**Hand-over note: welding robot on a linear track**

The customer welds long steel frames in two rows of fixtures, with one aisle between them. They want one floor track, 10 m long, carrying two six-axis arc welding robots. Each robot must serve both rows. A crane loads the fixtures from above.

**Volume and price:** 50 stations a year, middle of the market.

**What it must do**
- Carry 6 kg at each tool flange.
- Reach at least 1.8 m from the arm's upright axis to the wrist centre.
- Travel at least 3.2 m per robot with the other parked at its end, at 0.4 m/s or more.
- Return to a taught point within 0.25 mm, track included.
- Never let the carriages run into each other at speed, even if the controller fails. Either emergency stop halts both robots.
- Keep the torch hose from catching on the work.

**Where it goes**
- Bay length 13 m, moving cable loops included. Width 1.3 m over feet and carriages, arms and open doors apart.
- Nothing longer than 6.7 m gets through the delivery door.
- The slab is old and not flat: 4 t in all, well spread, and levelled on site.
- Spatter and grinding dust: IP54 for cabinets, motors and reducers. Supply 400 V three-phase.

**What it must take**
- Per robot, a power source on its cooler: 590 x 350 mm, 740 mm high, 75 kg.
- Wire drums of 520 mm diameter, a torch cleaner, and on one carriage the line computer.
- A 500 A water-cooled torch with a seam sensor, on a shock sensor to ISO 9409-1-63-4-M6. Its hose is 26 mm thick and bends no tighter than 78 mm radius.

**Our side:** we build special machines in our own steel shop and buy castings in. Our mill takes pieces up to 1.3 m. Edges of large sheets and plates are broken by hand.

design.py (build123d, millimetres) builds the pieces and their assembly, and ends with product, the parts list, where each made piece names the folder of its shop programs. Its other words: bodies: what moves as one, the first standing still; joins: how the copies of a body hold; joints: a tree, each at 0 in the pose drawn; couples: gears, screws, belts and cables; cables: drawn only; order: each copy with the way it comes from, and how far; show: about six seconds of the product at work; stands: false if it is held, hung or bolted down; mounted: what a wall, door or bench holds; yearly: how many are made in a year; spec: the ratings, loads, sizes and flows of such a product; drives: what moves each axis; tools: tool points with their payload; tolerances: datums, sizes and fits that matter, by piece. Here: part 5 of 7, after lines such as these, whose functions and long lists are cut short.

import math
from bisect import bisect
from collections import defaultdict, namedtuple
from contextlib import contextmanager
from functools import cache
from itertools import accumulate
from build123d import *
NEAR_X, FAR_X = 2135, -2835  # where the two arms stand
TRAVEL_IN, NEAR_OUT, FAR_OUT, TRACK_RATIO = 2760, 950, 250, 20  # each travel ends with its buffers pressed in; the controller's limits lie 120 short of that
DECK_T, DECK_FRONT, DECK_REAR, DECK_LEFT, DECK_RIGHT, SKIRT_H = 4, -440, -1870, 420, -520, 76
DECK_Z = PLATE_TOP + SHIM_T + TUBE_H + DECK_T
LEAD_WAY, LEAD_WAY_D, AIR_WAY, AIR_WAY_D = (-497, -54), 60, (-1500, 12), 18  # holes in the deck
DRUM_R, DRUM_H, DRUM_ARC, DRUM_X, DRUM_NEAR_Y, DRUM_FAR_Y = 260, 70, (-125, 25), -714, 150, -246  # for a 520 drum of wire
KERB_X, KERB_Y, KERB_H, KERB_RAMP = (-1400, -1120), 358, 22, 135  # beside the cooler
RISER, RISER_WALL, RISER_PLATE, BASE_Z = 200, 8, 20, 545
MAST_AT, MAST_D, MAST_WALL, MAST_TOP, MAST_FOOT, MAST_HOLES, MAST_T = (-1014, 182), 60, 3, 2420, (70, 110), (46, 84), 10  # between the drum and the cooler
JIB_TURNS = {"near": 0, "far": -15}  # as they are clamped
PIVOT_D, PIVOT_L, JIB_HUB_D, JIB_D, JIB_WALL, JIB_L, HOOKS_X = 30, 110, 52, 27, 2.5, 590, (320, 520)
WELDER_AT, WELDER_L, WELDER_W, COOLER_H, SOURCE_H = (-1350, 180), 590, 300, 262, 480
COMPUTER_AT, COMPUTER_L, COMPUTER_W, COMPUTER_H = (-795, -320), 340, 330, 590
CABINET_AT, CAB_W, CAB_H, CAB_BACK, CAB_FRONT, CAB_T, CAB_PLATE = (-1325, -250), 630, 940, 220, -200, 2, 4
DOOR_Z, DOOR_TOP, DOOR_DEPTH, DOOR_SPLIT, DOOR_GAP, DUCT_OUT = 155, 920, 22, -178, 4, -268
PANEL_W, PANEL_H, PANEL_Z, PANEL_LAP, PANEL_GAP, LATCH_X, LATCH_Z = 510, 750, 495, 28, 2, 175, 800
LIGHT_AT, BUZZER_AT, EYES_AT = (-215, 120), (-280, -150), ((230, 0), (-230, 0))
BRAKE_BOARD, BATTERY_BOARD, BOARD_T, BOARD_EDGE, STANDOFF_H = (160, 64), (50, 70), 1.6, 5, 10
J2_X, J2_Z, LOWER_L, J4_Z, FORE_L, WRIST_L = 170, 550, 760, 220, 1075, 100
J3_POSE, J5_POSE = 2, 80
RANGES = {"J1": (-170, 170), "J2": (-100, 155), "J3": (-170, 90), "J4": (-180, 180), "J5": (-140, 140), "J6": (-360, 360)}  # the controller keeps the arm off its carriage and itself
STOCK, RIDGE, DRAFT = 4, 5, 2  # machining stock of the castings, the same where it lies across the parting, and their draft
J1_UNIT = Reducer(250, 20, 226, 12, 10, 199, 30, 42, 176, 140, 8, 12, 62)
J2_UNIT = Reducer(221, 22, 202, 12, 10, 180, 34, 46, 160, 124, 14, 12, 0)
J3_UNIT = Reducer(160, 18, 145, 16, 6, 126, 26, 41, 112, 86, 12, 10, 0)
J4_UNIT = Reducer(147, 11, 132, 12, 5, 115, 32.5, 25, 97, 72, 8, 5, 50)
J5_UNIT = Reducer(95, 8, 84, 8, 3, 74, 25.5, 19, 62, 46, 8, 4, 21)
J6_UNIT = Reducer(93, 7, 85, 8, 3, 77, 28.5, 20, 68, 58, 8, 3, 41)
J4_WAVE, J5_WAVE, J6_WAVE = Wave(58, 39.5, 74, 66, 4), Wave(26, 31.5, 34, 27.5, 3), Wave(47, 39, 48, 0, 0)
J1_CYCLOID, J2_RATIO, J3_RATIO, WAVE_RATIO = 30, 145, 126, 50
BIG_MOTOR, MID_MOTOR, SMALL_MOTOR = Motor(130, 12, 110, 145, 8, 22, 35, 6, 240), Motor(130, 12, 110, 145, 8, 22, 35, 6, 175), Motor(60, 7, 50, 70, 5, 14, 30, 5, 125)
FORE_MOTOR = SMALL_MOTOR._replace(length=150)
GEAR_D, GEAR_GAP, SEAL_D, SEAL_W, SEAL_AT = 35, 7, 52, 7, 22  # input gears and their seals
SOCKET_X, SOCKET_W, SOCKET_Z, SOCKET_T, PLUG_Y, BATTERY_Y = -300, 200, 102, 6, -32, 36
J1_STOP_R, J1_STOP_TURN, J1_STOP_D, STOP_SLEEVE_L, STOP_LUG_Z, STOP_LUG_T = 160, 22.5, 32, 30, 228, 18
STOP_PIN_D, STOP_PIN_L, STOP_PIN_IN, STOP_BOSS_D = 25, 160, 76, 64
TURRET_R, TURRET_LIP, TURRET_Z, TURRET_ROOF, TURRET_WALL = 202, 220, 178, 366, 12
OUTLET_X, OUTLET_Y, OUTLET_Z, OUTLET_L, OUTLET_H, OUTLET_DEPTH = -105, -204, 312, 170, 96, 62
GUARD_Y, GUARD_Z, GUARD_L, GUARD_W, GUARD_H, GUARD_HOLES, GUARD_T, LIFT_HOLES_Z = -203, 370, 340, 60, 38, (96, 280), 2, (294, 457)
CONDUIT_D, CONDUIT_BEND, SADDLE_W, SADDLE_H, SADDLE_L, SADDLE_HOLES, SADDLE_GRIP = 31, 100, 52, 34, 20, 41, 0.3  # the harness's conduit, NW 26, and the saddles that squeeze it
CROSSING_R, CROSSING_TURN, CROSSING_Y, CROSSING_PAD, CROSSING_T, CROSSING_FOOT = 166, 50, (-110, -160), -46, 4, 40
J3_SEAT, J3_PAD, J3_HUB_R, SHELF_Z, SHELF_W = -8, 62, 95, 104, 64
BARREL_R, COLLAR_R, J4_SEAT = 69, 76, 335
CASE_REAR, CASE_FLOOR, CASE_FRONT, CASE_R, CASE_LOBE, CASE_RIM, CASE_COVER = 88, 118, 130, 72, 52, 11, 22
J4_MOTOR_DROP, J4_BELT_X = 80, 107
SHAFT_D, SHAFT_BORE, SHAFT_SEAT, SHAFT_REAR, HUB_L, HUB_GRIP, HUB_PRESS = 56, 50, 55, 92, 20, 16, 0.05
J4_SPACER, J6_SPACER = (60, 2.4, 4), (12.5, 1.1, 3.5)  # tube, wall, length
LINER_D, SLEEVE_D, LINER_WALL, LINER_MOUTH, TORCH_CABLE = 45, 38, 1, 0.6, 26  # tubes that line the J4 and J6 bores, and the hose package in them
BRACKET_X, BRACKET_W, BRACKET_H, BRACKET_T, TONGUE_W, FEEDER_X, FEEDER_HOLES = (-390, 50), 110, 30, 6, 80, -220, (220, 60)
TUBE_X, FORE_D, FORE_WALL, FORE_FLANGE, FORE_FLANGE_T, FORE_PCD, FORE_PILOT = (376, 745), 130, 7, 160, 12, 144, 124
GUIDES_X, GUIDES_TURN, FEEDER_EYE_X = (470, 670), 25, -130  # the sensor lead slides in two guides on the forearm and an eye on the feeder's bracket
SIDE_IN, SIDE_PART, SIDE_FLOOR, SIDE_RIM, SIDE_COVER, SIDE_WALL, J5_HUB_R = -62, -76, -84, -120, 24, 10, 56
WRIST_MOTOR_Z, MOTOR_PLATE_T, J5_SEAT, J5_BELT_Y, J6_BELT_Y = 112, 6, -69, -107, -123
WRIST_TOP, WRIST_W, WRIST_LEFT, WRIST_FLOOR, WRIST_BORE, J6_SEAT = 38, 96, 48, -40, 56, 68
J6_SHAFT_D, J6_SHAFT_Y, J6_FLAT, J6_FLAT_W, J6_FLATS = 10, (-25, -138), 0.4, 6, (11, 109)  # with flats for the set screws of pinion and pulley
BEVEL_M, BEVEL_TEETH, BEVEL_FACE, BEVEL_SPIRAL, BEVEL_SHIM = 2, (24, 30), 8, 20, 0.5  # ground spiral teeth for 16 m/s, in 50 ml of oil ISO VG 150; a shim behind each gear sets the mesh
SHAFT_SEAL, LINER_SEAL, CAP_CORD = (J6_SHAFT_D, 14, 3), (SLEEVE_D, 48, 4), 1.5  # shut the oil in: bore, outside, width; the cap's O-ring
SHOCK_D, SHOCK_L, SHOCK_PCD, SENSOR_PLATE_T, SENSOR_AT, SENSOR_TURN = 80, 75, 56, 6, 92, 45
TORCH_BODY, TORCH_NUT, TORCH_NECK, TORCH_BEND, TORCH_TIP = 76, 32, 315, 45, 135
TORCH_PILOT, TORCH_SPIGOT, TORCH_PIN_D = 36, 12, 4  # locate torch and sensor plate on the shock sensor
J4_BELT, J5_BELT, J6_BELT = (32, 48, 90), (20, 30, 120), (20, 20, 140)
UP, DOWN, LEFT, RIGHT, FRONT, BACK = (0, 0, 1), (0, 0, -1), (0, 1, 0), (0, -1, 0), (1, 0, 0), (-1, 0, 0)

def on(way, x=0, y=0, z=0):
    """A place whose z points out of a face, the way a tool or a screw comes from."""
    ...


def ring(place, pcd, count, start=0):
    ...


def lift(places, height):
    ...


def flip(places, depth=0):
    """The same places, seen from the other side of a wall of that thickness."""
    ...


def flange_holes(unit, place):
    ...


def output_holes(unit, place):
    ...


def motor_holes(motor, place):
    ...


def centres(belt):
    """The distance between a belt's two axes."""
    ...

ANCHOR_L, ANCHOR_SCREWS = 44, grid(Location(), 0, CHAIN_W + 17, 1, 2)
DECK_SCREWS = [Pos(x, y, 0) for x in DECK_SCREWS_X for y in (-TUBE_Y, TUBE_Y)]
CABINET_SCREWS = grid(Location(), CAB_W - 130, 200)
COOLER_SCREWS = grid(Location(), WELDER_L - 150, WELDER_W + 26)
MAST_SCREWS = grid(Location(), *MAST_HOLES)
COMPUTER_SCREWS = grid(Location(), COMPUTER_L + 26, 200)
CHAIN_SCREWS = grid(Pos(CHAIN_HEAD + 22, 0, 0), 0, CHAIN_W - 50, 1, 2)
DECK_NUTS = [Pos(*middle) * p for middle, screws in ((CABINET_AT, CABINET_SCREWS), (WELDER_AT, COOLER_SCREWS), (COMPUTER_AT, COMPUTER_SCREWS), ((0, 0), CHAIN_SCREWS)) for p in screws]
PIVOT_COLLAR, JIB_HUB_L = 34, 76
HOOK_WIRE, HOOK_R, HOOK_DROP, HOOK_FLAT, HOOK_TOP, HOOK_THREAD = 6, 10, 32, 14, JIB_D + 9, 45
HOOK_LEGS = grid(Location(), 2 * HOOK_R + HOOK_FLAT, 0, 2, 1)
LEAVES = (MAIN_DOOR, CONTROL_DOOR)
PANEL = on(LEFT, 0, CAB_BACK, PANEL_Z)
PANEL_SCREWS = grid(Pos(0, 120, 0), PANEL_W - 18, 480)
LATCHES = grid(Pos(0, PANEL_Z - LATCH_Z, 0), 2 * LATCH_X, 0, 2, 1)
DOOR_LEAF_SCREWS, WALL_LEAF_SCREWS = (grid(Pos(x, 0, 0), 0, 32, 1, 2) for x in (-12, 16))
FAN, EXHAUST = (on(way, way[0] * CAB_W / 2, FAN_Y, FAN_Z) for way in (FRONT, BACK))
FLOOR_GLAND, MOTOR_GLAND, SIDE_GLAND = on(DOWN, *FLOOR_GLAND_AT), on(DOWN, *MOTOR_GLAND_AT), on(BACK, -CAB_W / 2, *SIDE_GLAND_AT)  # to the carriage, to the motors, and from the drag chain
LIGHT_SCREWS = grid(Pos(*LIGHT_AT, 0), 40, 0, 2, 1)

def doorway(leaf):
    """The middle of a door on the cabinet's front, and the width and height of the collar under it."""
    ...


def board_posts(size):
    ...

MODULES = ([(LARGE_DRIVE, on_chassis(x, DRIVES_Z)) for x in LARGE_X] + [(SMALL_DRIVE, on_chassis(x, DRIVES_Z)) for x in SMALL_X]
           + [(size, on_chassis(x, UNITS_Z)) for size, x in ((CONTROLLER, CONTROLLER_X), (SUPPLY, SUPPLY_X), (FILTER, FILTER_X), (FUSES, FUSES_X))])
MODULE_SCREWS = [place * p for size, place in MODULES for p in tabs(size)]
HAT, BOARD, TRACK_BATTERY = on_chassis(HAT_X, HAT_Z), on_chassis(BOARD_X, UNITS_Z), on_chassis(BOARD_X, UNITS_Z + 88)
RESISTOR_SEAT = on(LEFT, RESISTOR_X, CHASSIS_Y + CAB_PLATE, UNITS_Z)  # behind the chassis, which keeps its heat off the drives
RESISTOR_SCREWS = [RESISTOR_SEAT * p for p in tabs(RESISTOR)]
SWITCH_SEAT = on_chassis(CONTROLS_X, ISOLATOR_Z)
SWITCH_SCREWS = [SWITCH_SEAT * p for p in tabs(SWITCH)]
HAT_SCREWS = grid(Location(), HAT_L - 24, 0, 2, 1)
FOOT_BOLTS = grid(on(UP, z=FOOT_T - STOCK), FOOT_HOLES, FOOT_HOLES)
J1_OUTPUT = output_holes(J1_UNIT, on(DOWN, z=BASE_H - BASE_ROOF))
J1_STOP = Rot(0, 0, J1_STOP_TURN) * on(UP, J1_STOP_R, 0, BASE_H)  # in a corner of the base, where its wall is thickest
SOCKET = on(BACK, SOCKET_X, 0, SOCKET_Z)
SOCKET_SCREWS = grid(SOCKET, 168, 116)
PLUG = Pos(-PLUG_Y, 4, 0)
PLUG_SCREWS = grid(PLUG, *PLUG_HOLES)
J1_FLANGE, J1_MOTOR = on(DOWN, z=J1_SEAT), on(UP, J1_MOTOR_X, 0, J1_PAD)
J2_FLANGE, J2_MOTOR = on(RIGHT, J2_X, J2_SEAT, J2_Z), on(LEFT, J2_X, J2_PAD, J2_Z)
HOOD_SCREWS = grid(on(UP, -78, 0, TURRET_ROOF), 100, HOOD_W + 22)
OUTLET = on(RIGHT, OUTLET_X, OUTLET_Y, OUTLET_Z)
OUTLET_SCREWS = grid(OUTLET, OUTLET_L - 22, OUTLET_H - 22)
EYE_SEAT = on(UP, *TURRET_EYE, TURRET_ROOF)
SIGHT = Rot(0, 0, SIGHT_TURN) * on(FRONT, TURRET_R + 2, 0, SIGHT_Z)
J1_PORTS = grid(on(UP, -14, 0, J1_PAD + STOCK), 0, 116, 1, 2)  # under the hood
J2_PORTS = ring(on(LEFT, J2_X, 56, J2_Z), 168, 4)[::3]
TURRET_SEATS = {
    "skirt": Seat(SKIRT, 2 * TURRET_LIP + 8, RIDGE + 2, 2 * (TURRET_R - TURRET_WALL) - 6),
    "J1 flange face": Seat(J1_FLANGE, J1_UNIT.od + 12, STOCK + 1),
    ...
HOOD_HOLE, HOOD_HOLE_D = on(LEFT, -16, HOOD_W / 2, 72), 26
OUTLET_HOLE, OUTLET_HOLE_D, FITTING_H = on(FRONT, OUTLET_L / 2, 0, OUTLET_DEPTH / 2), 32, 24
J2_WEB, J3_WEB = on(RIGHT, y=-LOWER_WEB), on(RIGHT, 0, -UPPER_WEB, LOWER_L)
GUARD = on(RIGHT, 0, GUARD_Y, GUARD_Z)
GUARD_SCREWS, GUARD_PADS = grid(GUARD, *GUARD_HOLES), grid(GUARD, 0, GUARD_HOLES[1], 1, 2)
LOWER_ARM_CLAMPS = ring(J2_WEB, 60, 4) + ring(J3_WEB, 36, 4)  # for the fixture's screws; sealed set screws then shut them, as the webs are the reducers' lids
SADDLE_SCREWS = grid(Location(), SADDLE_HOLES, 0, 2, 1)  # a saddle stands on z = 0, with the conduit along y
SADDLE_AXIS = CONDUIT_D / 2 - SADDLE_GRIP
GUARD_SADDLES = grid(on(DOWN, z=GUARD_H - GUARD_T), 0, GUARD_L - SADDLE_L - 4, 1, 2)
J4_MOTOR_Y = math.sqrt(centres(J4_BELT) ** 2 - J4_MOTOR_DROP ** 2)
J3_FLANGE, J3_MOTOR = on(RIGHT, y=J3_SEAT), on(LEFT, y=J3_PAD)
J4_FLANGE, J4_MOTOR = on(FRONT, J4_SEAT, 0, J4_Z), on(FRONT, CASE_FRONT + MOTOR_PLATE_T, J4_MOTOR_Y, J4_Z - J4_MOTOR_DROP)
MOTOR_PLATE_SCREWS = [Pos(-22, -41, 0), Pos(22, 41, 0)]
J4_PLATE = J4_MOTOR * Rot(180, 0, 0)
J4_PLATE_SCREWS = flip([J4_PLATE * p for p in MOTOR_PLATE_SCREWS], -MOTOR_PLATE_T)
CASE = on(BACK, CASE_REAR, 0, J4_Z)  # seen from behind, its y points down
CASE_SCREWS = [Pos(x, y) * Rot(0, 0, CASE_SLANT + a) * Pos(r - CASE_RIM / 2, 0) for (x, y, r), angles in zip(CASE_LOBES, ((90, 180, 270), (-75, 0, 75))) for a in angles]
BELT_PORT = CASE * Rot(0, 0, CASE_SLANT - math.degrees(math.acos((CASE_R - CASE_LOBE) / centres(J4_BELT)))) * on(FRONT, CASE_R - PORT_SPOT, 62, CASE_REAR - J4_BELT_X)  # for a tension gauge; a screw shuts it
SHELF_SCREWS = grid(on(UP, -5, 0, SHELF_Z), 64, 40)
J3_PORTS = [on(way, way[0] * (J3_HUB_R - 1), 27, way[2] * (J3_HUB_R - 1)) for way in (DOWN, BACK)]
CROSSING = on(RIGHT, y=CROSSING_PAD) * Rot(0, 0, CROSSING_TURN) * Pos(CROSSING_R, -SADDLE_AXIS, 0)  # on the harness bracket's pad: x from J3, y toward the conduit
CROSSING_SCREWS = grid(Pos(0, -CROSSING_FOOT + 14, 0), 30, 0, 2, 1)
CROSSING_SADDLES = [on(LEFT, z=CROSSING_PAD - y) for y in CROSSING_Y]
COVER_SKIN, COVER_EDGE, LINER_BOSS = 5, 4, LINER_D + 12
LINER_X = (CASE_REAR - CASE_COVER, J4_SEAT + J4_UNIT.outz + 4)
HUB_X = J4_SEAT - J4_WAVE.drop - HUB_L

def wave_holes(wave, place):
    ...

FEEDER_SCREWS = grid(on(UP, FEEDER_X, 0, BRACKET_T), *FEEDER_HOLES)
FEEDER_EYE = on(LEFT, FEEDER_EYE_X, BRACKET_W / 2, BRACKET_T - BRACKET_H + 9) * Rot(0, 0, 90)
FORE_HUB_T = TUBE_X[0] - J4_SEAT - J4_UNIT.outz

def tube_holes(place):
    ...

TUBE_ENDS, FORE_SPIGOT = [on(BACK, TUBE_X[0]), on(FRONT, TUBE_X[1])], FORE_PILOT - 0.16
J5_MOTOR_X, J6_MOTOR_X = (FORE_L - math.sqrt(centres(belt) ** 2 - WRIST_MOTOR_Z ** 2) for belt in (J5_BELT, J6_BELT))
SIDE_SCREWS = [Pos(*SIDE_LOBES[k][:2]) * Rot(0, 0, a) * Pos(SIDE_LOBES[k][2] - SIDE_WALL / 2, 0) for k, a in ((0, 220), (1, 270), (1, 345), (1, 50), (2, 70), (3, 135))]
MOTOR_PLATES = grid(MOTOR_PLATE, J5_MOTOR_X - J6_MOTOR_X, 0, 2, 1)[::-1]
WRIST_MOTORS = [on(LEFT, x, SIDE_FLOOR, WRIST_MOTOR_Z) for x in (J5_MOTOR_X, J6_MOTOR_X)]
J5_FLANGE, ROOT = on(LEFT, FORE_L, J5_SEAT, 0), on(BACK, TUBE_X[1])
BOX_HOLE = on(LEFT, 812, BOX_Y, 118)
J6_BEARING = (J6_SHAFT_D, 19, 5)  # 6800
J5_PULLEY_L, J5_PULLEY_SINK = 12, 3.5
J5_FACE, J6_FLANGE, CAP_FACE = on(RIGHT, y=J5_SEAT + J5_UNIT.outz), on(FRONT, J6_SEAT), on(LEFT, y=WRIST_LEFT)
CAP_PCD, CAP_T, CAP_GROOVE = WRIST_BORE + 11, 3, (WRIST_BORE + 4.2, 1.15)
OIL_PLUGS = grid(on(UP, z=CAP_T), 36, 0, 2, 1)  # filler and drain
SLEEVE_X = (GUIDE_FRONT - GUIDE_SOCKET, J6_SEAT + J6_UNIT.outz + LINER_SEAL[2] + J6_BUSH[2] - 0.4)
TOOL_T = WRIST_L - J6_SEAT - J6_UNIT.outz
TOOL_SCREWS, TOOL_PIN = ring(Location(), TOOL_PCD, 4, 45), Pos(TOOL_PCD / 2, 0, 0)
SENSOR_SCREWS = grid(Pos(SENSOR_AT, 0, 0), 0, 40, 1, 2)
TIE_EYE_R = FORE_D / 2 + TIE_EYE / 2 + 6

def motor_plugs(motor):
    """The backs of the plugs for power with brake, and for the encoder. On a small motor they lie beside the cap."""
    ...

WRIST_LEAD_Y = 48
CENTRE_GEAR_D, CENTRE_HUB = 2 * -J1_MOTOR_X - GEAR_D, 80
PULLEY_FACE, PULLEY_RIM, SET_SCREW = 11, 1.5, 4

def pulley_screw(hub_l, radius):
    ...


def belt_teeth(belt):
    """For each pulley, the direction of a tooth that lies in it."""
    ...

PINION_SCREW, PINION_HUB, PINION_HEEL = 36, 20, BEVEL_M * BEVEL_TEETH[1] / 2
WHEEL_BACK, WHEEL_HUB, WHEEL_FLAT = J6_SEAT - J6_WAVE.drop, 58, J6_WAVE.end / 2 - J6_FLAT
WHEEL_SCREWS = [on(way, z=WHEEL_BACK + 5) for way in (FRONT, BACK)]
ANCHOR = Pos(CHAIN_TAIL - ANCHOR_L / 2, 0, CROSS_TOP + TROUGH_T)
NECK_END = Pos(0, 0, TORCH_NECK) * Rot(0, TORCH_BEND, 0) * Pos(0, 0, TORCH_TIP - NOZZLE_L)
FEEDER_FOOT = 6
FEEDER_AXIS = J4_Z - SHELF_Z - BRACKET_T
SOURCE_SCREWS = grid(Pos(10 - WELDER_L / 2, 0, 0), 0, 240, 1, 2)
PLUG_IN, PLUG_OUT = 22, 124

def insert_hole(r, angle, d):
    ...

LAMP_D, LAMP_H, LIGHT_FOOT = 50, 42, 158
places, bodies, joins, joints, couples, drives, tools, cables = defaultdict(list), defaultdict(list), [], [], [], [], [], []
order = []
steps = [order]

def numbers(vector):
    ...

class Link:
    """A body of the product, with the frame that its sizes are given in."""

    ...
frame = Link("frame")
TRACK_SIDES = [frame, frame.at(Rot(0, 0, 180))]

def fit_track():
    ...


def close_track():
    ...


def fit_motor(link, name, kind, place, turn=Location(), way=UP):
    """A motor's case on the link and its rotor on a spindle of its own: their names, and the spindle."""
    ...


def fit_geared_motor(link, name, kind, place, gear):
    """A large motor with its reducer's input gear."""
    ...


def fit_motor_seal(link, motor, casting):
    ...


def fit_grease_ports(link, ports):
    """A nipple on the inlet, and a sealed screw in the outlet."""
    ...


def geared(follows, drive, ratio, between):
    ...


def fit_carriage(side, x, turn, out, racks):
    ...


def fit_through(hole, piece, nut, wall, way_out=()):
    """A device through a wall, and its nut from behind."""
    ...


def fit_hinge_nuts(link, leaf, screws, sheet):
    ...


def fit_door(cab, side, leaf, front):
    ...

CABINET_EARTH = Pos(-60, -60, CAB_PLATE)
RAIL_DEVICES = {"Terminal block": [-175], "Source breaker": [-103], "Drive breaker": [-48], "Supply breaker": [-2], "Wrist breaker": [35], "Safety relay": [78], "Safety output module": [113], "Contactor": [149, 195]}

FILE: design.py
def fit_cabinet(side, cab):
    with cab.group("cabinet", UP, 150):
        shell = cab.fit("Cabinet shell")
        for leaf in LEAVES:
            fit_hinge_nuts(cab, leaf, WALL_LEAF_SCREWS, shell)
        cab.fit("Clinch nut M4", [PANEL * p for p in PANEL_SCREWS], LEFT, 10, press=shell)  # outside: the rear panel stops on them, and squeezes its gasket no further
        cab.fit("Exhaust flue", Location(), UP, CAB_H, weld=shell)
        cab.fit("Cabinet chassis", Location(), UP, CAB_H, weld=shell)
        floor = cab.fit("Cabinet floor", Location(), DOWN, 20, weld=shell)
        top = cab.fit("Cabinet roof", Pos(0, 0, CAB_H), UP, 20, weld=shell)
        front = cab.fit("Cabinet front", Location(), RIGHT, 20, weld=shell + floor + top)
        for leaf, piece in zip(LEAVES, ("Door collar", "Control door collar")):
            for turn in (0, 180):
                cab.fit(piece, doorway(leaf)[0] * Rot(0, 0, turn), RIGHT, 30, weld=front)
        cab.fit("Cable duct", Location(), RIGHT, 30, weld=front)
        doorward = [cab.way((0, 0, 300)), cab.way((0, -300, 0))]
        cab.earth(CABINET_EARTH, floor, doorward)
        fit_through(cab.at(FLOOR_GLAND), f"{side.capitalize()} floor gland", "Gland nut", CAB_PLATE, doorward)
        fit_through(cab.at(MOTOR_GLAND), "Motor gland", "Gland nut", CAB_PLATE, doorward)
        fit_through(cab.at(SIDE_GLAND), "Side gland", "Gland nut", CAB_T, [cab.way((250, -150, 0)), *doorward])
    cab.screw("Cap screw", 6, 12, CABINET_SCREWS, CAB_PLATE, DOOR_Z + 20)
    roof = cab.at(Pos(0, 0, CAB_H))
    fit_through(roof.at(Pos(*BUZZER_AT)), "Buzzer", "Barrel nut", CAB_PLATE, [cab.way((300, 0, -60)), cab.way((0, -200, 0))])
    roof.fit("Eye bolt M8", [Pos(*eye) for eye in EYES_AT], UP, 20)
    roof.fit("Nut M8", flip([Pos(*eye) for eye in EYES_AT], CAB_PLATE), DOWN, 70)
    light = roof.at(Pos(*LIGHT_AT))
    light.put(light.add("Stack light stem") + [name for k, colour in enumerate(("Green", "Amber", "Red")) for name in light.add(f"{colour} light", Pos(0, 0, LIGHT_FOOT + k * LAMP_H))], UP, 20)
    roof.screw("Cap screw", 4, 10, LIGHT_SCREWS, 5)
    for piece, (_, place) in zip(["Large servo drive"] * 4 + ["Small servo drive"] * 3 + ["Motion controller", "Power supply", "Mains filter", "Fuse module"], MODULES):
        aside = [cab.way((0, -5, 0)), cab.way((-100 - place.position.X, 0, 0))] * (place.position.X < -100)  # past the post
        steps[-1].append({"put": cab.add(piece, place), "path": aside + [cab.way((0, -400, 0))]})
    cab.screw("Cap screw", 4, 8, MODULE_SCREWS, 3)
    cab.put(cab.add("Isolator contacts", SWITCH_SEAT) + cab.add("Isolator shaft", SWITCH_SEAT), RIGHT, 400)
    cab.screw("Cap screw", 4, 8, SWITCH_SCREWS, 3)
    cab.fit("Braking resistor", RESISTOR_SEAT, LEFT, 130)
    cab.screw("Cap screw", 4, 8, RESISTOR_SCREWS, 3)
    hat = cab.at(HAT)
    rail = hat.fit("Top-hat rail", travel=400)
    hat.screw("Button screw", 4, 6, HAT_SCREWS, 1)
    for piece, xs in RAIL_DEVICES.items():
        hat.fit(piece, [Pos(at, 0, 0) for at in xs], UP, 400, snap=rail)
    fit_board(cab.at(BOARD), "Brake board", board_posts(BRAKE_BOARD), Location())
    fit_board(cab.at(TRACK_BATTERY), "Battery board", board_posts(BATTERY_BOARD), Location())
    cab.fit("Filter fan", FAN, FRONT, 80, snap=shell)
    cab.fit("Exhaust filter", EXHAUST, BACK, 40, snap=shell)
    back = cab.at(PANEL)
    back.fit("Panel gasket", travel=10, glue=shell)
    with cab.group("rear panel", LEFT, 40, (0, 0, -10)):  # its latches' bolts are drawn shot, so it is slid up under the edge
        panel = back.fit("Rear panel", Pos(0, 0, PANEL_GAP))
        back.fit("Panel latch", flip(lift(LATCHES, PANEL_GAP)), DOWN, 30, snap=panel)
    back.screw("Button screw", 4, 6, PANEL_SCREWS, PANEL_GAP + CAB_T)
    return [fit_door(cab, side, leaf, front) for leaf in LEAVES]


def fit_board(link, piece, posts, place):
    link.fit("Standoff", posts, UP, 12)
    link.fit(piece, place * Pos(0, 0, STANDOFF_H), UP, 30)
    link.screw("Cap screw", 3, 6, posts, STANDOFF_H + BOARD_T)


def fit_deck(side, car, drum_y):
    deck = car.at(Pos(0, 0, DECK_Z))
    with deck.group("deck", UP, 300):
        sheet = deck.fit("Deck")
        deck.fit("Drum seat", Pos(DRUM_X, drum_y, 0) * Rot(0, 0, DRUM_ARC[0]), UP, 20, weld=sheet)
        deck.fit("Deck kerb", on(RIGHT, y=KERB_Y + DECK_T), UP, 20, weld=sheet)
        deck.fit("Clinch nut M6", flip(DECK_NUTS, DECK_T), DOWN, 20, press=sheet)
        deck.fit("Lead grommet", Pos(*LEAD_WAY), UP, 20, snap=sheet)
        deck.fit("Air grommet", Pos(*AIR_WAY), UP, 20, snap=sheet)
    deck.screw("Button screw", 6, 10, DECK_SCREWS)
    anchor = Link("frame", car.frame * ANCHOR)
    order.append({"put": car.add("Drag chain") + anchor.add("Drag chain anchor"), "in_place": "threaded"})  # rolled out into the trough
    deck.screw("Cap screw", 6, 16, CHAIN_SCREWS, 6, locked=True)
    anchor.screw("Cap screw", 5, 12, ANCHOR_SCREWS, 6, 220, singly=True)
    doors = fit_cabinet(side, deck.at(Pos(*CABINET_AT)))

    mast = deck.at(Pos(*MAST_AT))
    head = mast.at(Pos(0, 0, MAST_TOP - DECK_Z))
    with mast.group("mast", UP, 100):
        tube = mast.fit("Mast", Pos(0, 0, MAST_T))
        mast.fit("Mast flange", Location(), DOWN, 20, weld=tube)
        flange = head.fit("Mast flange", Pos(0, 0, -MAST_T), UP, 20, weld=tube)
        head.fit("Jib pivot", Location(), UP, 20, weld=flange)
    mast.screw("Cap screw", 8, 25, MAST_SCREWS, MAST_T)
    jib = head.at(Rot(0, 0, JIB_TURNS[side]) * Pos(JIB_HUB_D / 2, 0, PIVOT_COLLAR + 40))
    with head.group("jib", UP, 120):
        hub = head.fit("Jib hub", Pos(0, 0, PIVOT_COLLAR))
        arm = jib.fit("Jib", Location(), FRONT, 20, weld=hub)
    jib.fit("Jib cap", on(FRONT, JIB_L), FRONT, 20, press=arm)
    head.screw("Cap screw", 8, 20, [Pos(0, 0, PIVOT_COLLAR + JIB_HUB_L + 8)])
    for k, at in enumerate(HOOKS_X):
        loop = jib.at(Pos(at, 0, -JIB_D / 2))
        with loop.group(f"loop {k + 1}", DOWN, 50):
            hook = loop.fit("Jib hook")
            if not k:
                balancer = loop.add("Spring balancer", Pos(0, 0, HOOK_WIRE / 2 - HOOK_DROP))
                steps[-1].append({"put": balancer, "along": hook[0]})
                joins.append(balancer + hook + ["linked"])
            loop.fit("Nut M6", flip(HOOK_LEGS), UP, 50)
        loop.fit("Nut M6", lift(HOOK_LEGS, JIB_D), UP, 20)

    welder = deck.at(Pos(*WELDER_AT))
    welder.put(welder.add("Cooler") + welder.add("Cooler trim"), UP, 50)
    welder.screw("Cap screw", 6, 16, COOLER_SCREWS, 5, locked=True)
    source = welder.at(Pos(0, 0, COOLER_H))
    source.put(source.add("Power source") + source.add("Power source trim"), UP, 50)
    source.screw("Cap screw", 6, 16, SOURCE_SCREWS, 5, locked=True)
    if side == "near":
        computer = deck.at(Pos(*COMPUTER_AT))
        computer.fit("Line computer", travel=50)
        computer.screw("Cap screw", 6, 16, COMPUTER_SCREWS, 5, locked=True)
    return doors


def belt_frame(motor, driven, way):
    """From the motor's pulley toward the driven one."""
    return Plane(motor, x_dir=Vector(driven) - Vector(motor), z_dir=way).location


def fit_pulley(spindle, piece, place, hub_l, bore, length, way):
    pulley = spindle.fit(piece, place, way, 45)
    spindle.screw("Set screw", SET_SCREW, length, [place * pulley_screw(hub_l, bore / 2 + length)])
    return pulley


def fit_belt(link, piece, place, follows, drive, between):
    belt = link.add(piece, place)
    steps[-1].append({"put": belt, "in_place": "wound"})  # an endless belt, slipped over the plain pulley with the motor slackened
    couples.append({"follows": follows, "drive": drive, "between": between, "belt": belt[0]})


def fit_bearing(outer, inner, piece, way):
    """A ball bearing whose rings stand on the origins of two links."""
    rings = outer.add(f"{piece} outer ring") + inner.add(f"{piece} inner ring")
    return outer.put(rings, way, 110)


def fit_saddles(link, spots, wall):
    """They squeeze the conduit against a sheet, and are screwed from its other side."""
    for saddle in map(link.at, spots):
        saddle.fit("Conduit saddle", travel=50)
        saddle.screw("Button screw", 5, 10, flip(SADDLE_SCREWS), wall)


def axis_drive(side, axis, motor, rated, peak, speed, **more):
    drives.append({"joint": f"{side} {axis}", "by": motor, "rated": rated, "peak": peak, "speed": speed, "brake": True, **more})

def fit_arm(side, car):
    span = lambda axis, pose=0: [end - pose for end in RANGES[axis]]
    base = car.at(Pos(0, 0, BASE_Z))
    turret = base.hinge(f"{side} J1", f"{side} turret", Location(), Location(), span("J1"))
    lower = turret.hinge(f"{side} J2", f"{side} lower arm", on(LEFT, J2_X, 0, J2_Z), Pos(J2_X, 0, J2_Z), span("J2"))
    elbow = lower.hinge(f"{side} J3", f"{side} elbow", on(LEFT, z=LOWER_L), Pos(0, 0, LOWER_L) * Rot(0, J3_POSE, 0), span("J3", J3_POSE))
    fore = elbow.hinge(f"{side} J4", f"{side} forearm", on(FRONT, z=J4_Z), Pos(0, 0, J4_Z), span("J4"))
    wrist = fore.hinge(f"{side} J5", f"{side} wrist", on(LEFT, FORE_L), Pos(FORE_L, 0, 0) * Rot(0, J5_POSE, 0), span("J5", J5_POSE))
    hand = wrist.hinge(f"{side} J6", f"{side} torch", on(FRONT), on(FRONT, WRIST_L), span("J6"))

    # J1: the reducer goes under the turret, and the base under the reducer
    centre = turret.spindle(f"{side} J1 centre gear", J1_FLANGE)
    casting = turret.fit("Turret")
    turret.fit("Pipe seal", TURRET_SEATS["pipe seal's seat"].floor, DOWN, 110, press=casting)
    case, centre_gear = turret.add("J1 reducer case", J1_FLANGE), centre.add("J1 centre gear")
    turret.put(case + centre_gear + base.add("J1 reducer carrier", J1_FLANGE), DOWN, 120)
    turret.screw("Cap screw", 10, 35, flange_holes(J1_UNIT, J1_FLANGE), J1_UNIT.ft)
    with base.group("foot", DOWN, 120):
        pin = base.fit("J1 stop pin", J1_STOP * Pos(0, 0, -STOP_PIN_IN), UP, STOP_PIN_IN + 10, press=base.fit("Base"))
        base.fit("J1 stop sleeve", J1_STOP * Pos(0, 0, STOP_PIN_L - STOP_PIN_IN - STOP_SLEEVE_L - 1), UP, 40, press=pin)
    base.screw("Cap screw", 12, 45, J1_OUTPUT)
    socket = base.at(SOCKET)
    with socket.group("socket", UP, 60):
        socket.fit("Socket plate")
        inside = Pos(-BATTERY_Y, 0, 0) * Rot(180, 0, 0)
        fit_board(socket.at(inside), "Battery board", board_posts(BATTERY_BOARD), Location())
        socket.fit("Arm plug", PLUG * Pos(0, 0, SOCKET_T), UP, 40)
        socket.screw("Cap screw", 4, 12, PLUG_SCREWS, SOCKET_T + 7)
    base.screw("Cap screw", 5, 16, SOCKET_SCREWS, SOCKET_T, locked=True)
    fit_motor_seal(turret, J1_MOTOR, casting)
    motor, gear = fit_geared_motor(turret, f"{side} J1", "Medium motor", J1_MOTOR * Rot(0, 0, -90), "J1 input gear")
    geared(centre.body, f"{side} J1", J1_CYCLOID, centre_gear + case)
    geared(f"{side} J1 motor", centre.body, CENTRE_GEAR_D / GEAR_D, gear + centre_gear)
    axis_drive(side, "J1", motor, 850, 2400, 195)
    fit_grease_ports(turret, J1_PORTS)
    hood = turret.fit("Hood", Pos(0, 0, TURRET_ROOF), UP, 400)
    turret.at(Pos(0, 0, TURRET_ROOF) * HOOD_HOLE).fit("Hood grommet", snap=hood)
    turret.screw("Cap screw", 5, 16, HOOD_SCREWS, 5, locked=True)
    outlet = turret.fit("Harness outlet", OUTLET, RIGHT, 30)
    turret.at(OUTLET * OUTLET_HOLE).fit("Conduit fitting", snap=outlet)
    turret.screw("Cap screw", 5, 16, OUTLET_SCREWS, 7, OUTLET_DEPTH, locked=True)
    turret.fit("Eye bolt M12", EYE_SEAT, UP, 25)
    turret.at(SIGHT).fit("Sight cap", travel=20, press=casting)

    # J2
    carrier = lower.add("J2 reducer carrier", Pos(-J2_X, 0, -J2_Z) * J2_FLANGE)
    turret.put(turret.add("J2 reducer case", J2_FLANGE) + carrier, RIGHT, 120)
    turret.screw("Cap screw", 10, 40, flange_holes(J2_UNIT, J2_FLANGE), J2_UNIT.ft)
    fit_motor_seal(turret, J2_MOTOR, casting)
    motor, gear = fit_geared_motor(turret, f"{side} J2", "Large motor", J2_MOTOR, "J2 input gear")
    geared(f"{side} J2 motor", f"{side} J2", J2_RATIO, gear + carrier)
    axis_drive(side, "J2", motor, 1170, 3000, 200)
    fit_grease_ports(turret, J2_PORTS)
    with lower.group("casting", RIGHT, 60):
        lower.fit("Lower arm")
        lower.screw("Set screw", 10, 12, LOWER_ARM_CLAMPS, STOCK)
    lower.screw("Cap screw", 12, 45, output_holes(J2_UNIT, J2_WEB), washers=True)  # class 12.9, 48 kN each: they grip 6200 N m
    with lower.group("guard", RIGHT, 20):
        lower.fit("Harness guard", GUARD)
        fit_saddles(lower.at(GUARD), GUARD_SADDLES, GUARD_T)
    lower.screw("Button screw", 5, 10, GUARD_SCREWS, GUARD_T)

    # J3
    with elbow.group("housing", LEFT, 120):
        housing = elbow.fit("Elbow housing")
        case = elbow.add("J3 reducer case", J3_FLANGE)
        elbow.put(case + lower.add("J3 reducer carrier", Pos(0, 0, LOWER_L) * J3_FLANGE), RIGHT, 100)
        elbow.screw("Cap screw", 6, 30, flange_holes(J3_UNIT, J3_FLANGE), J3_UNIT.ft)
    lower.screw("Cap screw", 10, 40, output_holes(J3_UNIT, J3_WEB), washers=True)  # class 12.9, 33 kN each: they grip 2500 N m
    fit_motor_seal(elbow, J3_MOTOR, housing)
    motor, gear = fit_geared_motor(elbow, f"{side} J3", "Medium motor", J3_MOTOR * Rot(0, 0, -90), "J3 input gear")
    geared(f"{side} J3 motor", f"{side} J3", -J3_RATIO, gear + case)
    axis_drive(side, "J3", motor, 410, 1020, 200)
    fit_grease_ports(elbow, J3_PORTS)
    crossing = elbow.at(CROSSING)
    with crossing.group("harness bracket", UP, 40):
        crossing.fit("Harness bracket")
        fit_saddles(crossing, CROSSING_SADDLES, CROSSING_T)
    crossing.screw("Cap screw", 6, 16, CROSSING_SCREWS, CROSSING_T, locked=True)

    # J4
    shaft = elbow.spindle(f"{side} J4 shaft", on(FRONT, z=J4_Z))
    with elbow.group("J4 unit", FRONT, 280):
        generator, output = shaft.add("J4 wave generator", Pos(0, 0, J4_SEAT)), fore.add("J4 reducer output", on(FRONT, J4_SEAT))
        elbow.put(elbow.add("J4 reducer case", J4_FLANGE) + generator + output, FRONT)
        with shaft.group("tube", DOWN, 30):
            hub = shaft.fit("J4 shaft hub", Pos(0, 0, HUB_X))
            tube = shaft.fit("J4 shaft", Pos(0, 0, SHAFT_REAR), DOWN, 30, press=hub)
        shaft.screw("Cap screw", 4, 25, wave_holes(J4_WAVE, on(DOWN, z=HUB_X)))
    elbow.screw("Cap screw", 5, 20, flange_holes(J4_UNIT, J4_FLANGE), J4_UNIT.ft)
    geared(shaft.body, f"{side} J4", -WAVE_RATIO, generator + output)
    rings = fit_bearing(elbow.at(on(FRONT, CASE_FLOOR, 0, J4_Z)), shaft.at(Pos(0, 0, CASE_FLOOR)), "J4 bearing", DOWN)
    joins.extend([[rings[0], housing[0], "press"], [rings[1], tube[0], "press"]])
    shaft.fit("J4 spacer", Pos(0, 0, CASE_FLOOR - J4_SPACER[2]), DOWN, 40)
    run, (first, second) = belt_frame((J4_BELT_X, J4_MOTOR_Y, J4_Z - J4_MOTOR_DROP), (J4_BELT_X, 0, J4_Z), FRONT), belt_teeth(J4_BELT)
    wheel = fit_pulley(shaft, "J4 shaft pulley", on(FRONT, z=J4_Z).inverse() * Pos(J4_BELT_X, 0, J4_Z) * Rot(*run.orientation) * Rot(0, 0, second) * Rot(180, 0, 0), 8, SHAFT_SEAT, 5, DOWN)
    with elbow.group("J4 motor unit", FRONT, 40):
        elbow.fit("Motor plate", J4_PLATE)
        motor, rotor = fit_motor(elbow, f"{side} J4", "J4 motor", J4_MOTOR, Rot(*(J4_MOTOR.inverse() * run).orientation) * Rot(0, 0, first))
        elbow.screw("Cap screw", 5, 12, motor_holes(FORE_MOTOR, J4_MOTOR), FORE_MOTOR.ft)
        pulley = fit_pulley(rotor, "J4 motor pulley", Pos(0, 0, J4_BELT_X - J4_MOTOR.position.X), 8, FORE_MOTOR.shaft, 5, DOWN)
    elbow.screw("Cap screw", 4, 16, J4_PLATE_SCREWS, MOTOR_PLATE_T, washers=True, locked=True)
    fit_belt(elbow, "J4 belt", run, rotor.body, shaft.body, pulley + wheel)
    axis_drive(side, "J4", motor, 32, 95, 420)
    cover = elbow.fit("J4 belt cover", CASE, BACK, 20)
    elbow.screw("Cap screw", 4, 25, [CASE * p for p in CASE_SCREWS], CASE_COVER - COVER_SKIN)
    elbow.screw("Button screw", 6, 10, [BELT_PORT])

    # forearm: the bush in its hub centres the liner while that is glued into the cover
    face = on(FRONT, J4_SEAT + J4_UNIT.outz)
    with fore.group("hub", FRONT, 40):
        fore.fit("J4 liner bush", face, BACK, 40, press=fore.fit("Forearm hub", face))
    fore.screw("Cap screw", 5, 20, output_holes(J4_UNIT, face), FORE_HUB_T - 5)
    elbow.fit("J4 liner", on(FRONT, LINER_X[0], 0, J4_Z), BACK, 320, glue=cover)
    shelf = elbow.at(Pos(0, 0, SHELF_Z))
    shelf.fit("Feeder bracket", travel=20)
    elbow.screw("Cap screw", 6, 16, SHELF_SCREWS, BRACKET_T, locked=True)
    shelf.at(FEEDER_EYE).fit("Eye bolt M8", travel=20)
    shelf.fit("Wire feeder" if side == "far" else "In-line feeder", Pos(0, 0, BRACKET_T), UP, 250)
    shelf.screw("Cap screw", 6, 12, FEEDER_SCREWS, FEEDER_FOOT)
    tube = fore.fit("Forearm tube", Location(), FRONT, 20)
    fore.screw("Cap screw", 6, 25, flip(tube_holes(TUBE_ENDS[0]), FORE_FLANGE_T), singly=True)
    bracket = fore.fit("Wrist bracket", Location(), FRONT, 20)
    fore.screw("Cap screw", 6, 25, tube_holes(ROOT), FORE_FLANGE_T, singly=True)
    for guide in fore.add("Lead guide", [on(FRONT, x) * Rot(0, 0, -GUIDES_TURN) for x in GUIDES_X]):
        steps[-1].append({"put": [guide], "in_place": "tied"})
        joins.append([guide, tube[0], "clamp"])

    # J5, and the belts of the wrist
    (run5, run6), (teeth5, teeth6) = (belt_frame((x, y, WRIST_MOTOR_Z), (FORE_L, y, 0), LEFT) for x, y in ((J5_MOTOR_X, J5_BELT_Y), (J6_MOTOR_X, J6_BELT_Y))), map(belt_teeth, (J5_BELT, J6_BELT))
    input5 = fore.spindle(f"{side} J5 input", run5 * Pos(centres(J5_BELT), 0, J5_SEAT - J5_BELT_Y) * Rot(0, 0, teeth5[1]))
    generator, output = input5.add("J5 wave generator"), wrist.add("J5 reducer output", on(LEFT, y=J5_SEAT))
    fore.put(fore.add("J5 reducer case", J5_FLANGE) + generator + output, LEFT, 60)
    fore.screw("Cap screw", 3, 16, flange_holes(J5_UNIT, J5_FLANGE), J5_UNIT.ft)
    geared(input5.body, f"{side} J5", -WAVE_RATIO, generator + output)
    end5 = input5.at(on(DOWN, z=-J5_WAVE.drop))
    wheel5 = end5.fit("J5 pulley", travel=40)
    end5.screw("Cap screw", 3, 12, wave_holes(J5_WAVE, Location()), J5_PULLEY_L - J5_PULLEY_SINK)
    wrist_motors = []
    for axis, plate, place, run, tooth, y, hub_l in zip(("J5", "J6"), MOTOR_PLATES, WRIST_MOTORS, (run5, run6), (teeth5[0], teeth6[0]), (J5_BELT_Y, J6_BELT_Y), (8, 24)):
        with fore.group(f"{axis} motor unit", RIGHT, 180):
            fore.fit("Motor plate", plate)
            motor, rotor = fit_motor(fore, f"{side} {axis}", "Small motor", place, Rot(*(place.inverse() * run).orientation) * Rot(0, 0, tooth))
            fore.screw("Cap screw", 5, 12, motor_holes(SMALL_MOTOR, place), SMALL_MOTOR.ft)
            wrist_motors.append((motor, rotor, fit_pulley(rotor, f"{axis} motor pulley", Pos(0, 0, y - SIDE_FLOOR), hub_l, SMALL_MOTOR.shaft, 5, DOWN)))
        fore.screw("Cap screw", 4, 16, [plate * p for p in MOTOR_PLATE_SCREWS], MOTOR_PLATE_T, washers=True, locked=True)
    fore.fit("Lead seal", Location(), DOWN, 20, glue=bracket)
    fore.at(BOX_HOLE).fit("Hole plug", travel=20, press=bracket)
    (motor5, rotor5, pulley5), (motor6, rotor6, pulley6) = wrist_motors
    fit_belt(fore, "J5 belt", run5, rotor5.body, input5.body, pulley5 + wheel5)
    axis_drive(side, "J5", motor5, 25, 56, 420)

    # J6
    pulley_place = run6 * Pos(centres(J6_BELT), 0, 0) * Rot(0, 0, teeth6[1]) * Rot(180, 0, 0)
    toward = Plane((wrist.frame * on(RIGHT)).inverse() * fore.frame * pulley_place).x_dir
    clocked = math.degrees(math.atan2(toward.Y, toward.X)) % (360 / J6_BELT[1])  # brings a groove of the pulley under a tooth of the belt
    cross = wrist.spindle(f"{side} J6 shaft", on(RIGHT) * Rot(0, 0, clocked))
    with wrist.group("housing", LEFT, 30):
        housing = wrist.fit("Wrist housing")
        inner = fit_bearing(wrist.at(on(RIGHT, y=WRIST_FLOOR)), cross.at(Pos(0, 0, -WRIST_FLOOR)), "J6 bearing", DOWN)
    wrist.screw("Cap screw", 4, 16, output_holes(J5_UNIT, on(LEFT, y=WRIST_FLOOR)), locked=True)
    with cross.group("pinion", DOWN, 200):  # pressed in against a tube 13 x 1.3, which backs the inner ring through J5's bore and the seal's empty seat
        spindle = cross.fit("J6 shaft", Pos(0, 0, -J6_SHAFT_Y[0]))
        pinion = cross.fit("Bevel pinion", way=DOWN, travel=30)
        cross.screw("Set screw", SET_SCREW, 5, [on(BACK, J6_FLAT - J6_SHAFT_D / 2 - 5, 0, PINION_SCREW)])
        cross.fit("Pinion shim", Pos(0, 0, -WRIST_FLOOR - BEVEL_SHIM), UP, 110)
    wrist.fit("J6 shaft seal", J5_FACE * Rot(180, 0, 0), RIGHT, 110, press=housing)  # the same tube pushes it home, over a foil that covers the shaft's flat
    seat = J5_PULLEY_L - J6_BEARING[2]
    outer = fit_bearing(end5.at(Pos(0, 0, seat)), cross.at(Pos(0, 0, J5_WAVE.drop - J5_SEAT + seat)), "J6 bearing", UP)
    joins.extend([[inner[0], housing[0], "press"], [outer[0], wheel5[0], "press"], [inner[1], spindle[0], "press"], [outer[1], spindle[0], "press"]])
    cross.fit("J6 spacer", Pos(0, 0, J5_WAVE.drop - J5_SEAT + J5_PULLEY_L), UP, 40)
    wheel6 = fit_pulley(cross, "J6 shaft pulley", Pos(0, 0, -J6_BELT_Y), 8, J6_SHAFT_D - 2 * J6_FLAT, 5, UP)
    fit_belt(fore, "J6 belt", run6, rotor6.body, cross.body, pulley6 + wheel6)
    fore.fit("Side cover", on(RIGHT, y=SIDE_RIM), RIGHT, 30)
    fore.screw("Cap screw", 4, 25, [on(RIGHT, y=SIDE_RIM) * p for p in SIDE_SCREWS], SIDE_COVER - COVER_SKIN)
    input6 = wrist.spindle(f"{side} J6 input", on(FRONT) * Rot(0, 0, (180 - clocked * BEVEL_TEETH[0]) / BEVEL_TEETH[1]))
    with wrist.group("J6 unit", FRONT, 70):
        generator, output = input6.add("J6 wave generator", Pos(0, 0, J6_SEAT)), hand.add("J6 reducer output", Pos(0, 0, J6_SEAT - WRIST_L))
        wrist.put(wrist.add("J6 reducer case", J6_FLANGE) + generator + output, FRONT)
        input6.fit("Wheel shim", Pos(0, 0, WHEEL_BACK - BEVEL_SHIM), DOWN, 20)
        bevel = input6.fit("Bevel wheel", way=DOWN, travel=20)
        for screw in WHEEL_SCREWS:
            input6.screw("Set screw", SET_SCREW, 5, [screw], WHEEL_FLAT + 5)
    wrist.screw("Cap screw", 3, 12, flange_holes(J6_UNIT, J6_FLANGE), J6_UNIT.ft)
    geared(input6.body, f"{side} J6", -WAVE_RATIO, generator + output)
    couples.append({"follows": cross.body, "drive": input6.body, "ratio": -BEVEL_TEETH[1] / BEVEL_TEETH[0], "between": pinion + bevel})
    axis_drive(side, "J6", motor6, 16, 34, 620, **{"with": f"{side} J5"})
    wrist.fit("Cap O-ring", CAP_FACE * Pos(0, 0, -CAP_GROOVE[1] / 2), LEFT, 20)
    wrist.fit("Wrist cap", CAP_FACE, LEFT, 20)
    wrist.screw("Cap screw", 3, 8, ring(CAP_FACE, CAP_PCD, 3, 60), CAP_T)
    wrist.at(CAP_FACE).fit("Bonded seal", OIL_PLUGS, UP, 10)
    wrist.at(CAP_FACE).screw("Button screw", 6, 8, OIL_PLUGS, 1)

    # tool flange, shock sensor, seam sensor and torch
    with hand.group("flange", UP, 20):
        flange, step = hand.fit("Tool flange", Pos(0, 0, -TOOL_T)), LINER_SEAL[2] - TOOL_T
        hand.fit("J6 liner bush", Pos(0, 0, step), DOWN, 20, press=flange)
        hand.fit("J6 liner seal", on(DOWN, z=step), DOWN, 20, press=flange)
    hand.screw("Cap screw", 3, 12, output_holes(J6_UNIT, Pos(0, 0, -4)))
    with wrist.group("hose guide", BACK, 150):
        guide = wrist.fit("Hose guide")
        wrist.fit("J6 liner", on(FRONT, SLEEVE_X[0]), FRONT, 20, glue=guide)
    joins.append(guide + housing + ["glue"])
    hand.fit("Shock sensor", travel=20)
    hand.screw("Cap screw", 6, 16, TOOL_SCREWS, 10, SHOCK_L)
    plate = hand.at(Pos(0, 0, SHOCK_L) * Rot(0, 0, SENSOR_TURN))
    with plate.group("sensor", UP, 90):
        plate.fit("Sensor plate")
        plate.fit("Seam sensor", Pos(0, 0, SENSOR_PLATE_T), UP, 90)
        plate.screw("Cap screw", 5, 12, flip(SENSOR_SCREWS))
    torch = hand.at(Pos(0, 0, SHOCK_L + SENSOR_PLATE_T))
    neck = torch.at(Pos(0, 0, TORCH_BODY + TORCH_NUT) * Rot(0, 0, -90))
    nozzle = neck.add("Torch nozzle", NECK_END)
    torch.put(torch.add("Torch body") + torch.add("Torch swivel", Pos(0, 0, -TORCH_SPIGOT)) + torch.add("Torch nut", Pos(0, 0, TORCH_BODY)) + neck.add("Torch neck") + nozzle, UP, 110)
    torch.screw("Cap screw", 5, 20, ring(Location(), SHOCK_PCD, 4), 6, TORCH_BODY, singly=True)
    tools.append({"on": f"Tool flange-{len(places['Tool flange'])}", "at": hand.point(0, 0, 0), "payload_kg": 6})
    return base, turret, lower, elbow, fore, wrist, hand


bodies["frame"] = []
track_racks = fit_track()
arms, cabinet_doors = {}, {}
for station, station_x, station_turn, station_out, station_drum in (("near", NEAR_X, 180, NEAR_OUT, DRUM_NEAR_Y), ("far", FAR_X, 0, FAR_OUT, DRUM_FAR_Y)):
    carriage = fit_carriage(station, station_x, station_turn, station_out, track_racks)
    with carriage.group("arm", UP, 100):
        arms[station] = (carriage, *fit_arm(station, carriage))
    arms[station][1].screw("Cap screw", 16, 45, FOOT_BOLTS, singly=True)
    cabinet_doors[station] = fit_deck(station, carriage, station_drum)
close_track()


# ---------------------------------------------------------------- cables and hoses
RUBBER, RED, BLUE, GREEN, EARTH, NYLON = "black rubber", "#b8353c rubber", "#3d8fd0 rubber", "#2f7a56 rubber", "#9bbf30 rubber", "#d8d6c8 plastic"
LOOSE = 1000  # a bend as wide as its straights allow
WELD_LEAD, POWER_LEAD, ENCODER_LEAD = 22, 11, 6  # H01N2-D 120 mm2, for 500 A; a large motor's 4 x 1.5 mm2 with brake pair, and its encoder's
MAINS_10, MAINS_4, MAINS_1_5 = 17, 12, 8  # in the cabinet: four cores of 10 and of 4 mm2, and three of 1.5 mm2


def bends(corners, radius):
    """Where a way through corners enters and leaves each bend, and its direction there. Of a list of radii, the last holds for all further bends."""
    radii = radius + radius[-1:] * len(corners) if isinstance(radius, list) else [radius] * len(corners)
    legs = [b - a for (_, a), (_, b) in zip(corners, corners[1:])]
    bent = [False] + [a.get_angle(b) > 0.5 for a, b in zip(legs, legs[1:])] + [False]
    room = [leg.length / (2 if bent[k] and bent[k + 1] else 1) - 0.5 for k, leg in enumerate(legs)]
    through = [(*corners[0], legs[0])]
    for (link, point), a, b, before, after, r in zip(corners[1:], legs, legs[1:], room, room[1:], radii):
        reach = min(r * math.tan(math.radians(a.get_angle(b)) / 2), before, after)
        through += [(link, point - a.normalized() * reach, a), (link, point + b.normalized() * reach, b)] if reach > 1 else [(link, point, a)]
    return through + [(*corners[-1], legs[-1])]


def lead(d, corners, radius=0, finish=RUBBER):
    """A cable through corners, with a bend at each."""
    hose(d, bends(corners, radius or 4 * d), finish)


def hose(d, through, finish=RUBBER):
    """A cable through points, each on a link and with its direction."""
    cables.append({"d": d, "finish": finish, "through": [[link, [round(v, 1) for v in point], numbers(way.normalized())] for link, point, way in through]})


def beside(corners, k, count, r):
    """The way of the k-th of count leads that lie in a circle round a common way."""
    ways = [(b - a).normalized() for (_, a), (_, b) in zip(corners, corners[1:])]
    side = ways[0].cross(Vector(UP)).normalized().rotate(Axis((0, 0, 0), ways[0]), 360 * k / count) * r
    out = []
    for (link, point), a, b in zip(corners, ways[:1] + ways, ways + ways[-1:]):
        shift = side - a * side.dot(a + b) / a.dot(a + b)
        side = shift - b * shift.dot(b)
        out.append((link, point + shift))
    return out


def into(link, place, straight):
    """The last straight, into a plug or a terminal."""
    return link.at(place).run((0, 0, straight), (0, 0, 0))

def wire_arm(side, car, base, turret, lower, elbow, fore, wrist, hand):
    inlet, plugs = SOCKET_X - SOCKET_T + PLUG_IN, lambda motor, place: [place * plug for plug in motor_plugs(motor)]
    board, top = base.at(SOCKET * Pos(-BATTERY_Y, 0, 0) * Rot(180, 0, 0)), STANDOFF_H + BOARD_T + 7
    for x, rise in ((-10, 45), (10, 38)):  # the encoders' back-up
        lead(3, board.run((x, -19, top), (x, -19, rise + top)) + base.at(SOCKET * PLUG).run((-11, x, -rise - top), (-11, x, SOCKET_T - PLUG_IN)), finish=RED)

    # J1 and J2: up the hollow reducer, and under the hood; J1's power plug is turned to face down
    trunk = base.run((inlet, -PLUG_Y, SOCKET_Z + 17), (-170, -PLUG_Y, SOCKET_Z + 17), (0, 16, 80)) + turret.run((0, 16, 296))
    power, encoder = plugs(MID_MOTOR, J1_MOTOR * Rot(0, 0, -90))
    x, z = power.position.X - 10, power.position.Z - 0.1 * MID_MOTOR.size
    lead(POWER_LEAD, beside(trunk, 0, 4, 6.5) + turret.run((x, 0, z - 36), (x, 0, z)))
    lead(ENCODER_LEAD, beside(trunk, 1, 4, 6.5) + turret.run((8, 7, 350)) + into(turret, encoder, 8 - encoder.position.X))
    for k, (plug, d, aside) in enumerate(zip(plugs(BIG_MOTOR, J2_MOTOR), (POWER_LEAD, ENCODER_LEAD), (-3.5, 6))):
        x, z = HOOD_HOLE.position.X + aside, TURRET_ROOF + HOOD_HOLE.position.Z
        lead(d, beside(trunk, k + 2, 4, 6.5) + turret.run((x, 26, z), (x, 190, z)) + into(turret, plug, 50))

    # J3 to J6: on through the outlet and, in one conduit, round J2, under the guard and round J3. The fitting and four saddles hold it; at each axis it is free for over 500, which its whole range needs
    x, y = OUTLET_X + 30, OUTLET_Y - OUTLET_DEPTH / 2
    guard, crossing = GUARD_Y - GUARD_H + GUARD_T + SADDLE_AXIS, elbow.at(CROSSING * Pos(0, SADDLE_AXIS, 0))
    inward = (CROSSING * Pos(0, SADDLE_AXIS, 6)).position
    inside = base.run((inlet, -PLUG_Y, SOCKET_Z - 15), (-170, -PLUG_Y, SOCKET_Z - 15), (0, -14, 50)) + turret.run((0, -14, 334), (-20, -100, 330), (x + 3, -128, OUTLET_Z), (x, y, OUTLET_Z))
    outside = turret.run((J2_X + 10, y, OUTLET_Z)) + lower.run((0, guard, 70), (0, guard, GUARD_Z), (0, guard, 650), (-80, -300, 815)) + crossing.run((0, 0, 250))
    lead(CONDUIT_D, turret.at(OUTLET * OUTLET_HOLE).run((0, 0, 4)) + outside + crossing.run((0, 0, 50)), CONDUIT_BEND, "#55575c rubber")
    trunk, radii = inside + outside + elbow.run(tuple(inward), (16, inward.Y, 132)), [40] * (len(inside) - 1) + [CONDUIT_BEND] * len(outside) + [40]
    strand = lambda k: beside(trunk, k, 7, 8.7)
    for way, plug, d in zip((trunk, strand(0)), plugs(MID_MOTOR, J3_MOTOR * Rot(0, 0, -90)), (POWER_LEAD, ENCODER_LEAD)):
        lead(d, way + elbow.run((20, plug.position.Y, 132), (plug.position.X + 45, plug.position.Y, 85)) + into(elbow, plug, 45), radii)
    for k, plug in enumerate(plugs(FORE_MOTOR, J4_MOTOR)):
        lead(5, strand(k + 1) + elbow.run((32, 160, 140 + 6 * k), (plug.position.X + 40, 160, 160 + 6 * k)) + into(elbow, plug, 40), radii)
    for k, plug, angle in zip((3, 4, 5, 6), plugs(SMALL_MOTOR, WRIST_MOTORS[0]) + plugs(SMALL_MOTOR, WRIST_MOTORS[1]), (40, 20, 0, -20)):
        u, v, _ = insert_hole(LINER_D / 2 - 5, angle, 5)
        lead(5, strand(k) + elbow.run((20, u + 8, 140), (24, u, J4_Z + v)) + fore.run((385, u, v), (460, u + 26, v), (790, u + 26, v), (plug.position.X, WRIST_LEAD_Y, 10)) + into(fore, plug, WRIST_LEAD_Y - plug.position.Y), radii + [40, 40, 26])

    # the torch's hose package (current in the water's return, water, gas and the wire's liner, in one sheath), through J4 and in an arch through J6 to the torch's swivel.
    # It is long enough for J5 at either end of its range, and what it doesn't need elsewhere lies in the arch and in a wave in the forearm
    boxed = side == "far"
    feeder = elbow.at(Pos(0, 0, SHELF_Z + BRACKET_T))
    rear, front, height = (FEEDER_X - 146, FEEDER_X + 166, FEEDER_AXIS) if boxed else (FEEDER_X - 130, FEEDER_X + 150, FEEDER_FOOT + 21)
    start, rise = Vector(front, height + SHELF_Z + BRACKET_T), Vector(LINER_X[0] - front, FEEDER_AXIS - height)
    stations = [(feeder, front, height, 0), (elbow, *tuple(start + rise / 2)[:2], 2 * rise.get_angle(Vector(FRONT))), (elbow, LINER_X[0], J4_Z, 0), (fore, LINER_X[1], 0, 0), (fore, 490, -38, 0), (fore, 662, 40, 0), (fore, 742, 10, -40),
                (fore, 822, -20, 0), (fore, 894, 26, 63), (fore, 991, 103, 0), (wrist, -39, 0, 0), (wrist, WRIST_L, 0, 0)]  # link, x, z and slope
    hose(TORCH_CABLE, [(*link.run((x, 0, z))[0], Vector(link.at(Rot(0, -slope, 0)).way(FRONT))) for link, x, z, slope in stations])

    # from the power source up the mast, under the balancer, and in a loop to the feeder; on the near robot, current, water and gas share a sheath
    mast, nose, tail = MAST_AT[0], WELDER_AT[0] + WELDER_L / 2 - 20, WELDER_AT[0] - WELDER_L / 2 + 20
    socket = DECK_Z + COOLER_H + 70 - BASE_Z
    hook = (Pos(*MAST_AT) * Rot(0, 0, JIB_TURNS[side]) * Pos(JIB_HUB_D / 2 + HOOKS_X[0], 0, 0)).position
    arch = lambda y, aside: base.run((mast - 15, y, 1630), (-780, 210 + aside, 1700), (-550, 180 + aside, 1560), (-515, 145 + aside, 1110))
    riser = lambda y: base.run((nose, y, socket), (nose + 125, y, socket), (mast, y, socket + 420))

    def loop(k, y, sag, aside=0):
        """The k-th line's way, from the mast or the sheath's mouth to behind the feeder."""
        if boxed:
            return base.run((mast, y, 1000), (hook.X + 40, hook.Y + 10 * k - 15, 1730), (-965 + 7 * k, 70 + 10 * k, 1600), (-1140, 70 + 10 * k, 1100), (-830, 30 + 10 * k, 900 - 2 * sag), (-620, 10 * k, 1000), (-570, 10 * k, 1440))
        start = arch(y, aside) if aside else base.run((-470, 130, 1045 + sag / 5))
        return start + base.run((-390, 110 + aside, 925 + sag), (-190, 50 + sag / 4, 985 + sag)) + feeder.run((rear - 55 - sag / 4, sag / 3, -180))

    def port(y, z):
        x, spread = (FEEDER_X - 96, 36) if boxed and y else (rear, 12)
        return feeder.run(*((at, y * spread, height + z * spread) for at in (rear - 135, rear - 30, x)))

    if not boxed:
        lead(34, riser(236) + arch(236, 0) + base.run((-470, 130, 1045)), LOOSE)
    for k, (d, finish, sag, spot) in enumerate(((WELD_LEAD, RUBBER, 0, (-1, -1)), (9, RED, 45, (1, 1)), (9, BLUE, 22, (1, 0)), (8, GREEN, 34, (1, -1)))):
        y = 237 + 11 * k if k else 230
        lead(d, riser(y) * boxed + loop(k, y, sag) + port(*spot), LOOSE, finish)
    y = 282 if boxed else 259  # the feeder's own lead: motor, tachometer and gas valve
    lead(9, base.run((nose, 292, socket), (nose + 110, 310, socket), (nose + 160, 395, -130), (nose + 45, 345, -130), (mast, y, socket + 120)) + loop(4, y, 12, 19) + port(-1, 1), LOOSE)
    y = MAST_AT[1] + MAST_D / 2 + 6  # the wire's conduit, whose coupling is parked on the mast while no drum stands in the seat
    lead(8, base.run((mast, y, 700)) + loop(5, y, 56, -19) + port(0, 0), LOOSE)
    for k, finish in enumerate((RED, BLUE)):  # cooling water, into the hose
        y = 270 + 25 * k
        lead(9, base.run((nose + 12, y, -60 + 40 * k), (nose + 105, y, -60 + 40 * k), (nose + 105, y, 90), (mast, 250, socket + 60)), LOOSE, finish)
    jib = MAST_TOP - BASE_Z + PIVOT_COLLAR + 40
    lead(1.5, base.run((hook.X, hook.Y, MAST_TOP - BASE_Z - 160), (hook.X + (-45 if boxed else 15), hook.Y, 1620)), finish="stainless steel")
    lead(2, base.run((hook.X + 22, hook.Y, jib - 92), (hook.X + 50, hook.Y, jib - 60), (hook.X + 36, hook.Y - 10 * boxed, jib - JIB_D / 2)), LOOSE, "stainless steel")  # the balancer's safety rope

    # the lead of the seam sensor and the shock sensor: along the forearm, past the feeder, down the mast and into the cabinet. Nothing grips it between its plug and the mast:
    # as J6 winds it round the wrist, it slides through its guides out of its droop, its arch and the loop behind the elbow, whose weight draws it back
    sensor, y = hand.at(Pos(0, 0, SHOCK_L + SENSOR_PLATE_T) * Rot(0, 0, SENSOR_TURN)), MAST_AT[1] - MAST_D / 2 - 7
    u, v, _ = insert_hole(TIE_EYE_R, 90 - GUIDES_TURN, 9)
    _, w, z = (FEEDER_EYE * Pos(0, 0, 2.3 * 8)).position
    lead(4, sensor.run((SHOCK_D / 2, 0, -40), (70, 0, -64), (SENSOR_AT + 18, 0, -50)), LOOSE)
    lead(9, sensor.run((SENSOR_AT + 26, 0, -70), (SENSOR_AT + 26, 0, -170)) + fore.run((960, 90, 70), (880, 96, -190), (790, 100, 30), (735, 92, 84), (GUIDES_X[1] + 26, u, v), (GUIDES_X[0] - 40, u, v))
         + elbow.run((330, 30, 330), (220, 30, 350 if boxed else 440), (70, 30, 380 if boxed else 510), (-10, 84, 330)) + elbow.at(Pos(0, 0, SHELF_Z)).run((-50, w + 8, z), (FEEDER_EYE_X + 30, w, z), (rear - 70, w, z))
         + loop(6, y, -150, -28)[::-1] + car.run((mast, y, DECK_Z + 50), (mast + 15, 16, DECK_Z + 40), (tail - 150, 16, DECK_Z + 40)) + side_entry(car, "sensor", unit_plug(7, -1)), LOOSE)


# ---- What the drag chains carry, and where each lies across them
IN_CHAIN = {"link": -58, "mains": -42, "return": -12, "air": 12, "gas": 35, "safety": 52}
UNDER_DECK, WIRE_PLANE = 293, -125  # the height of the leads under the deck; their plane in the cabinet, between the units and the doors
SERVICES_Y = 800  # where the shop's gas, air and earth are coupled, behind the track
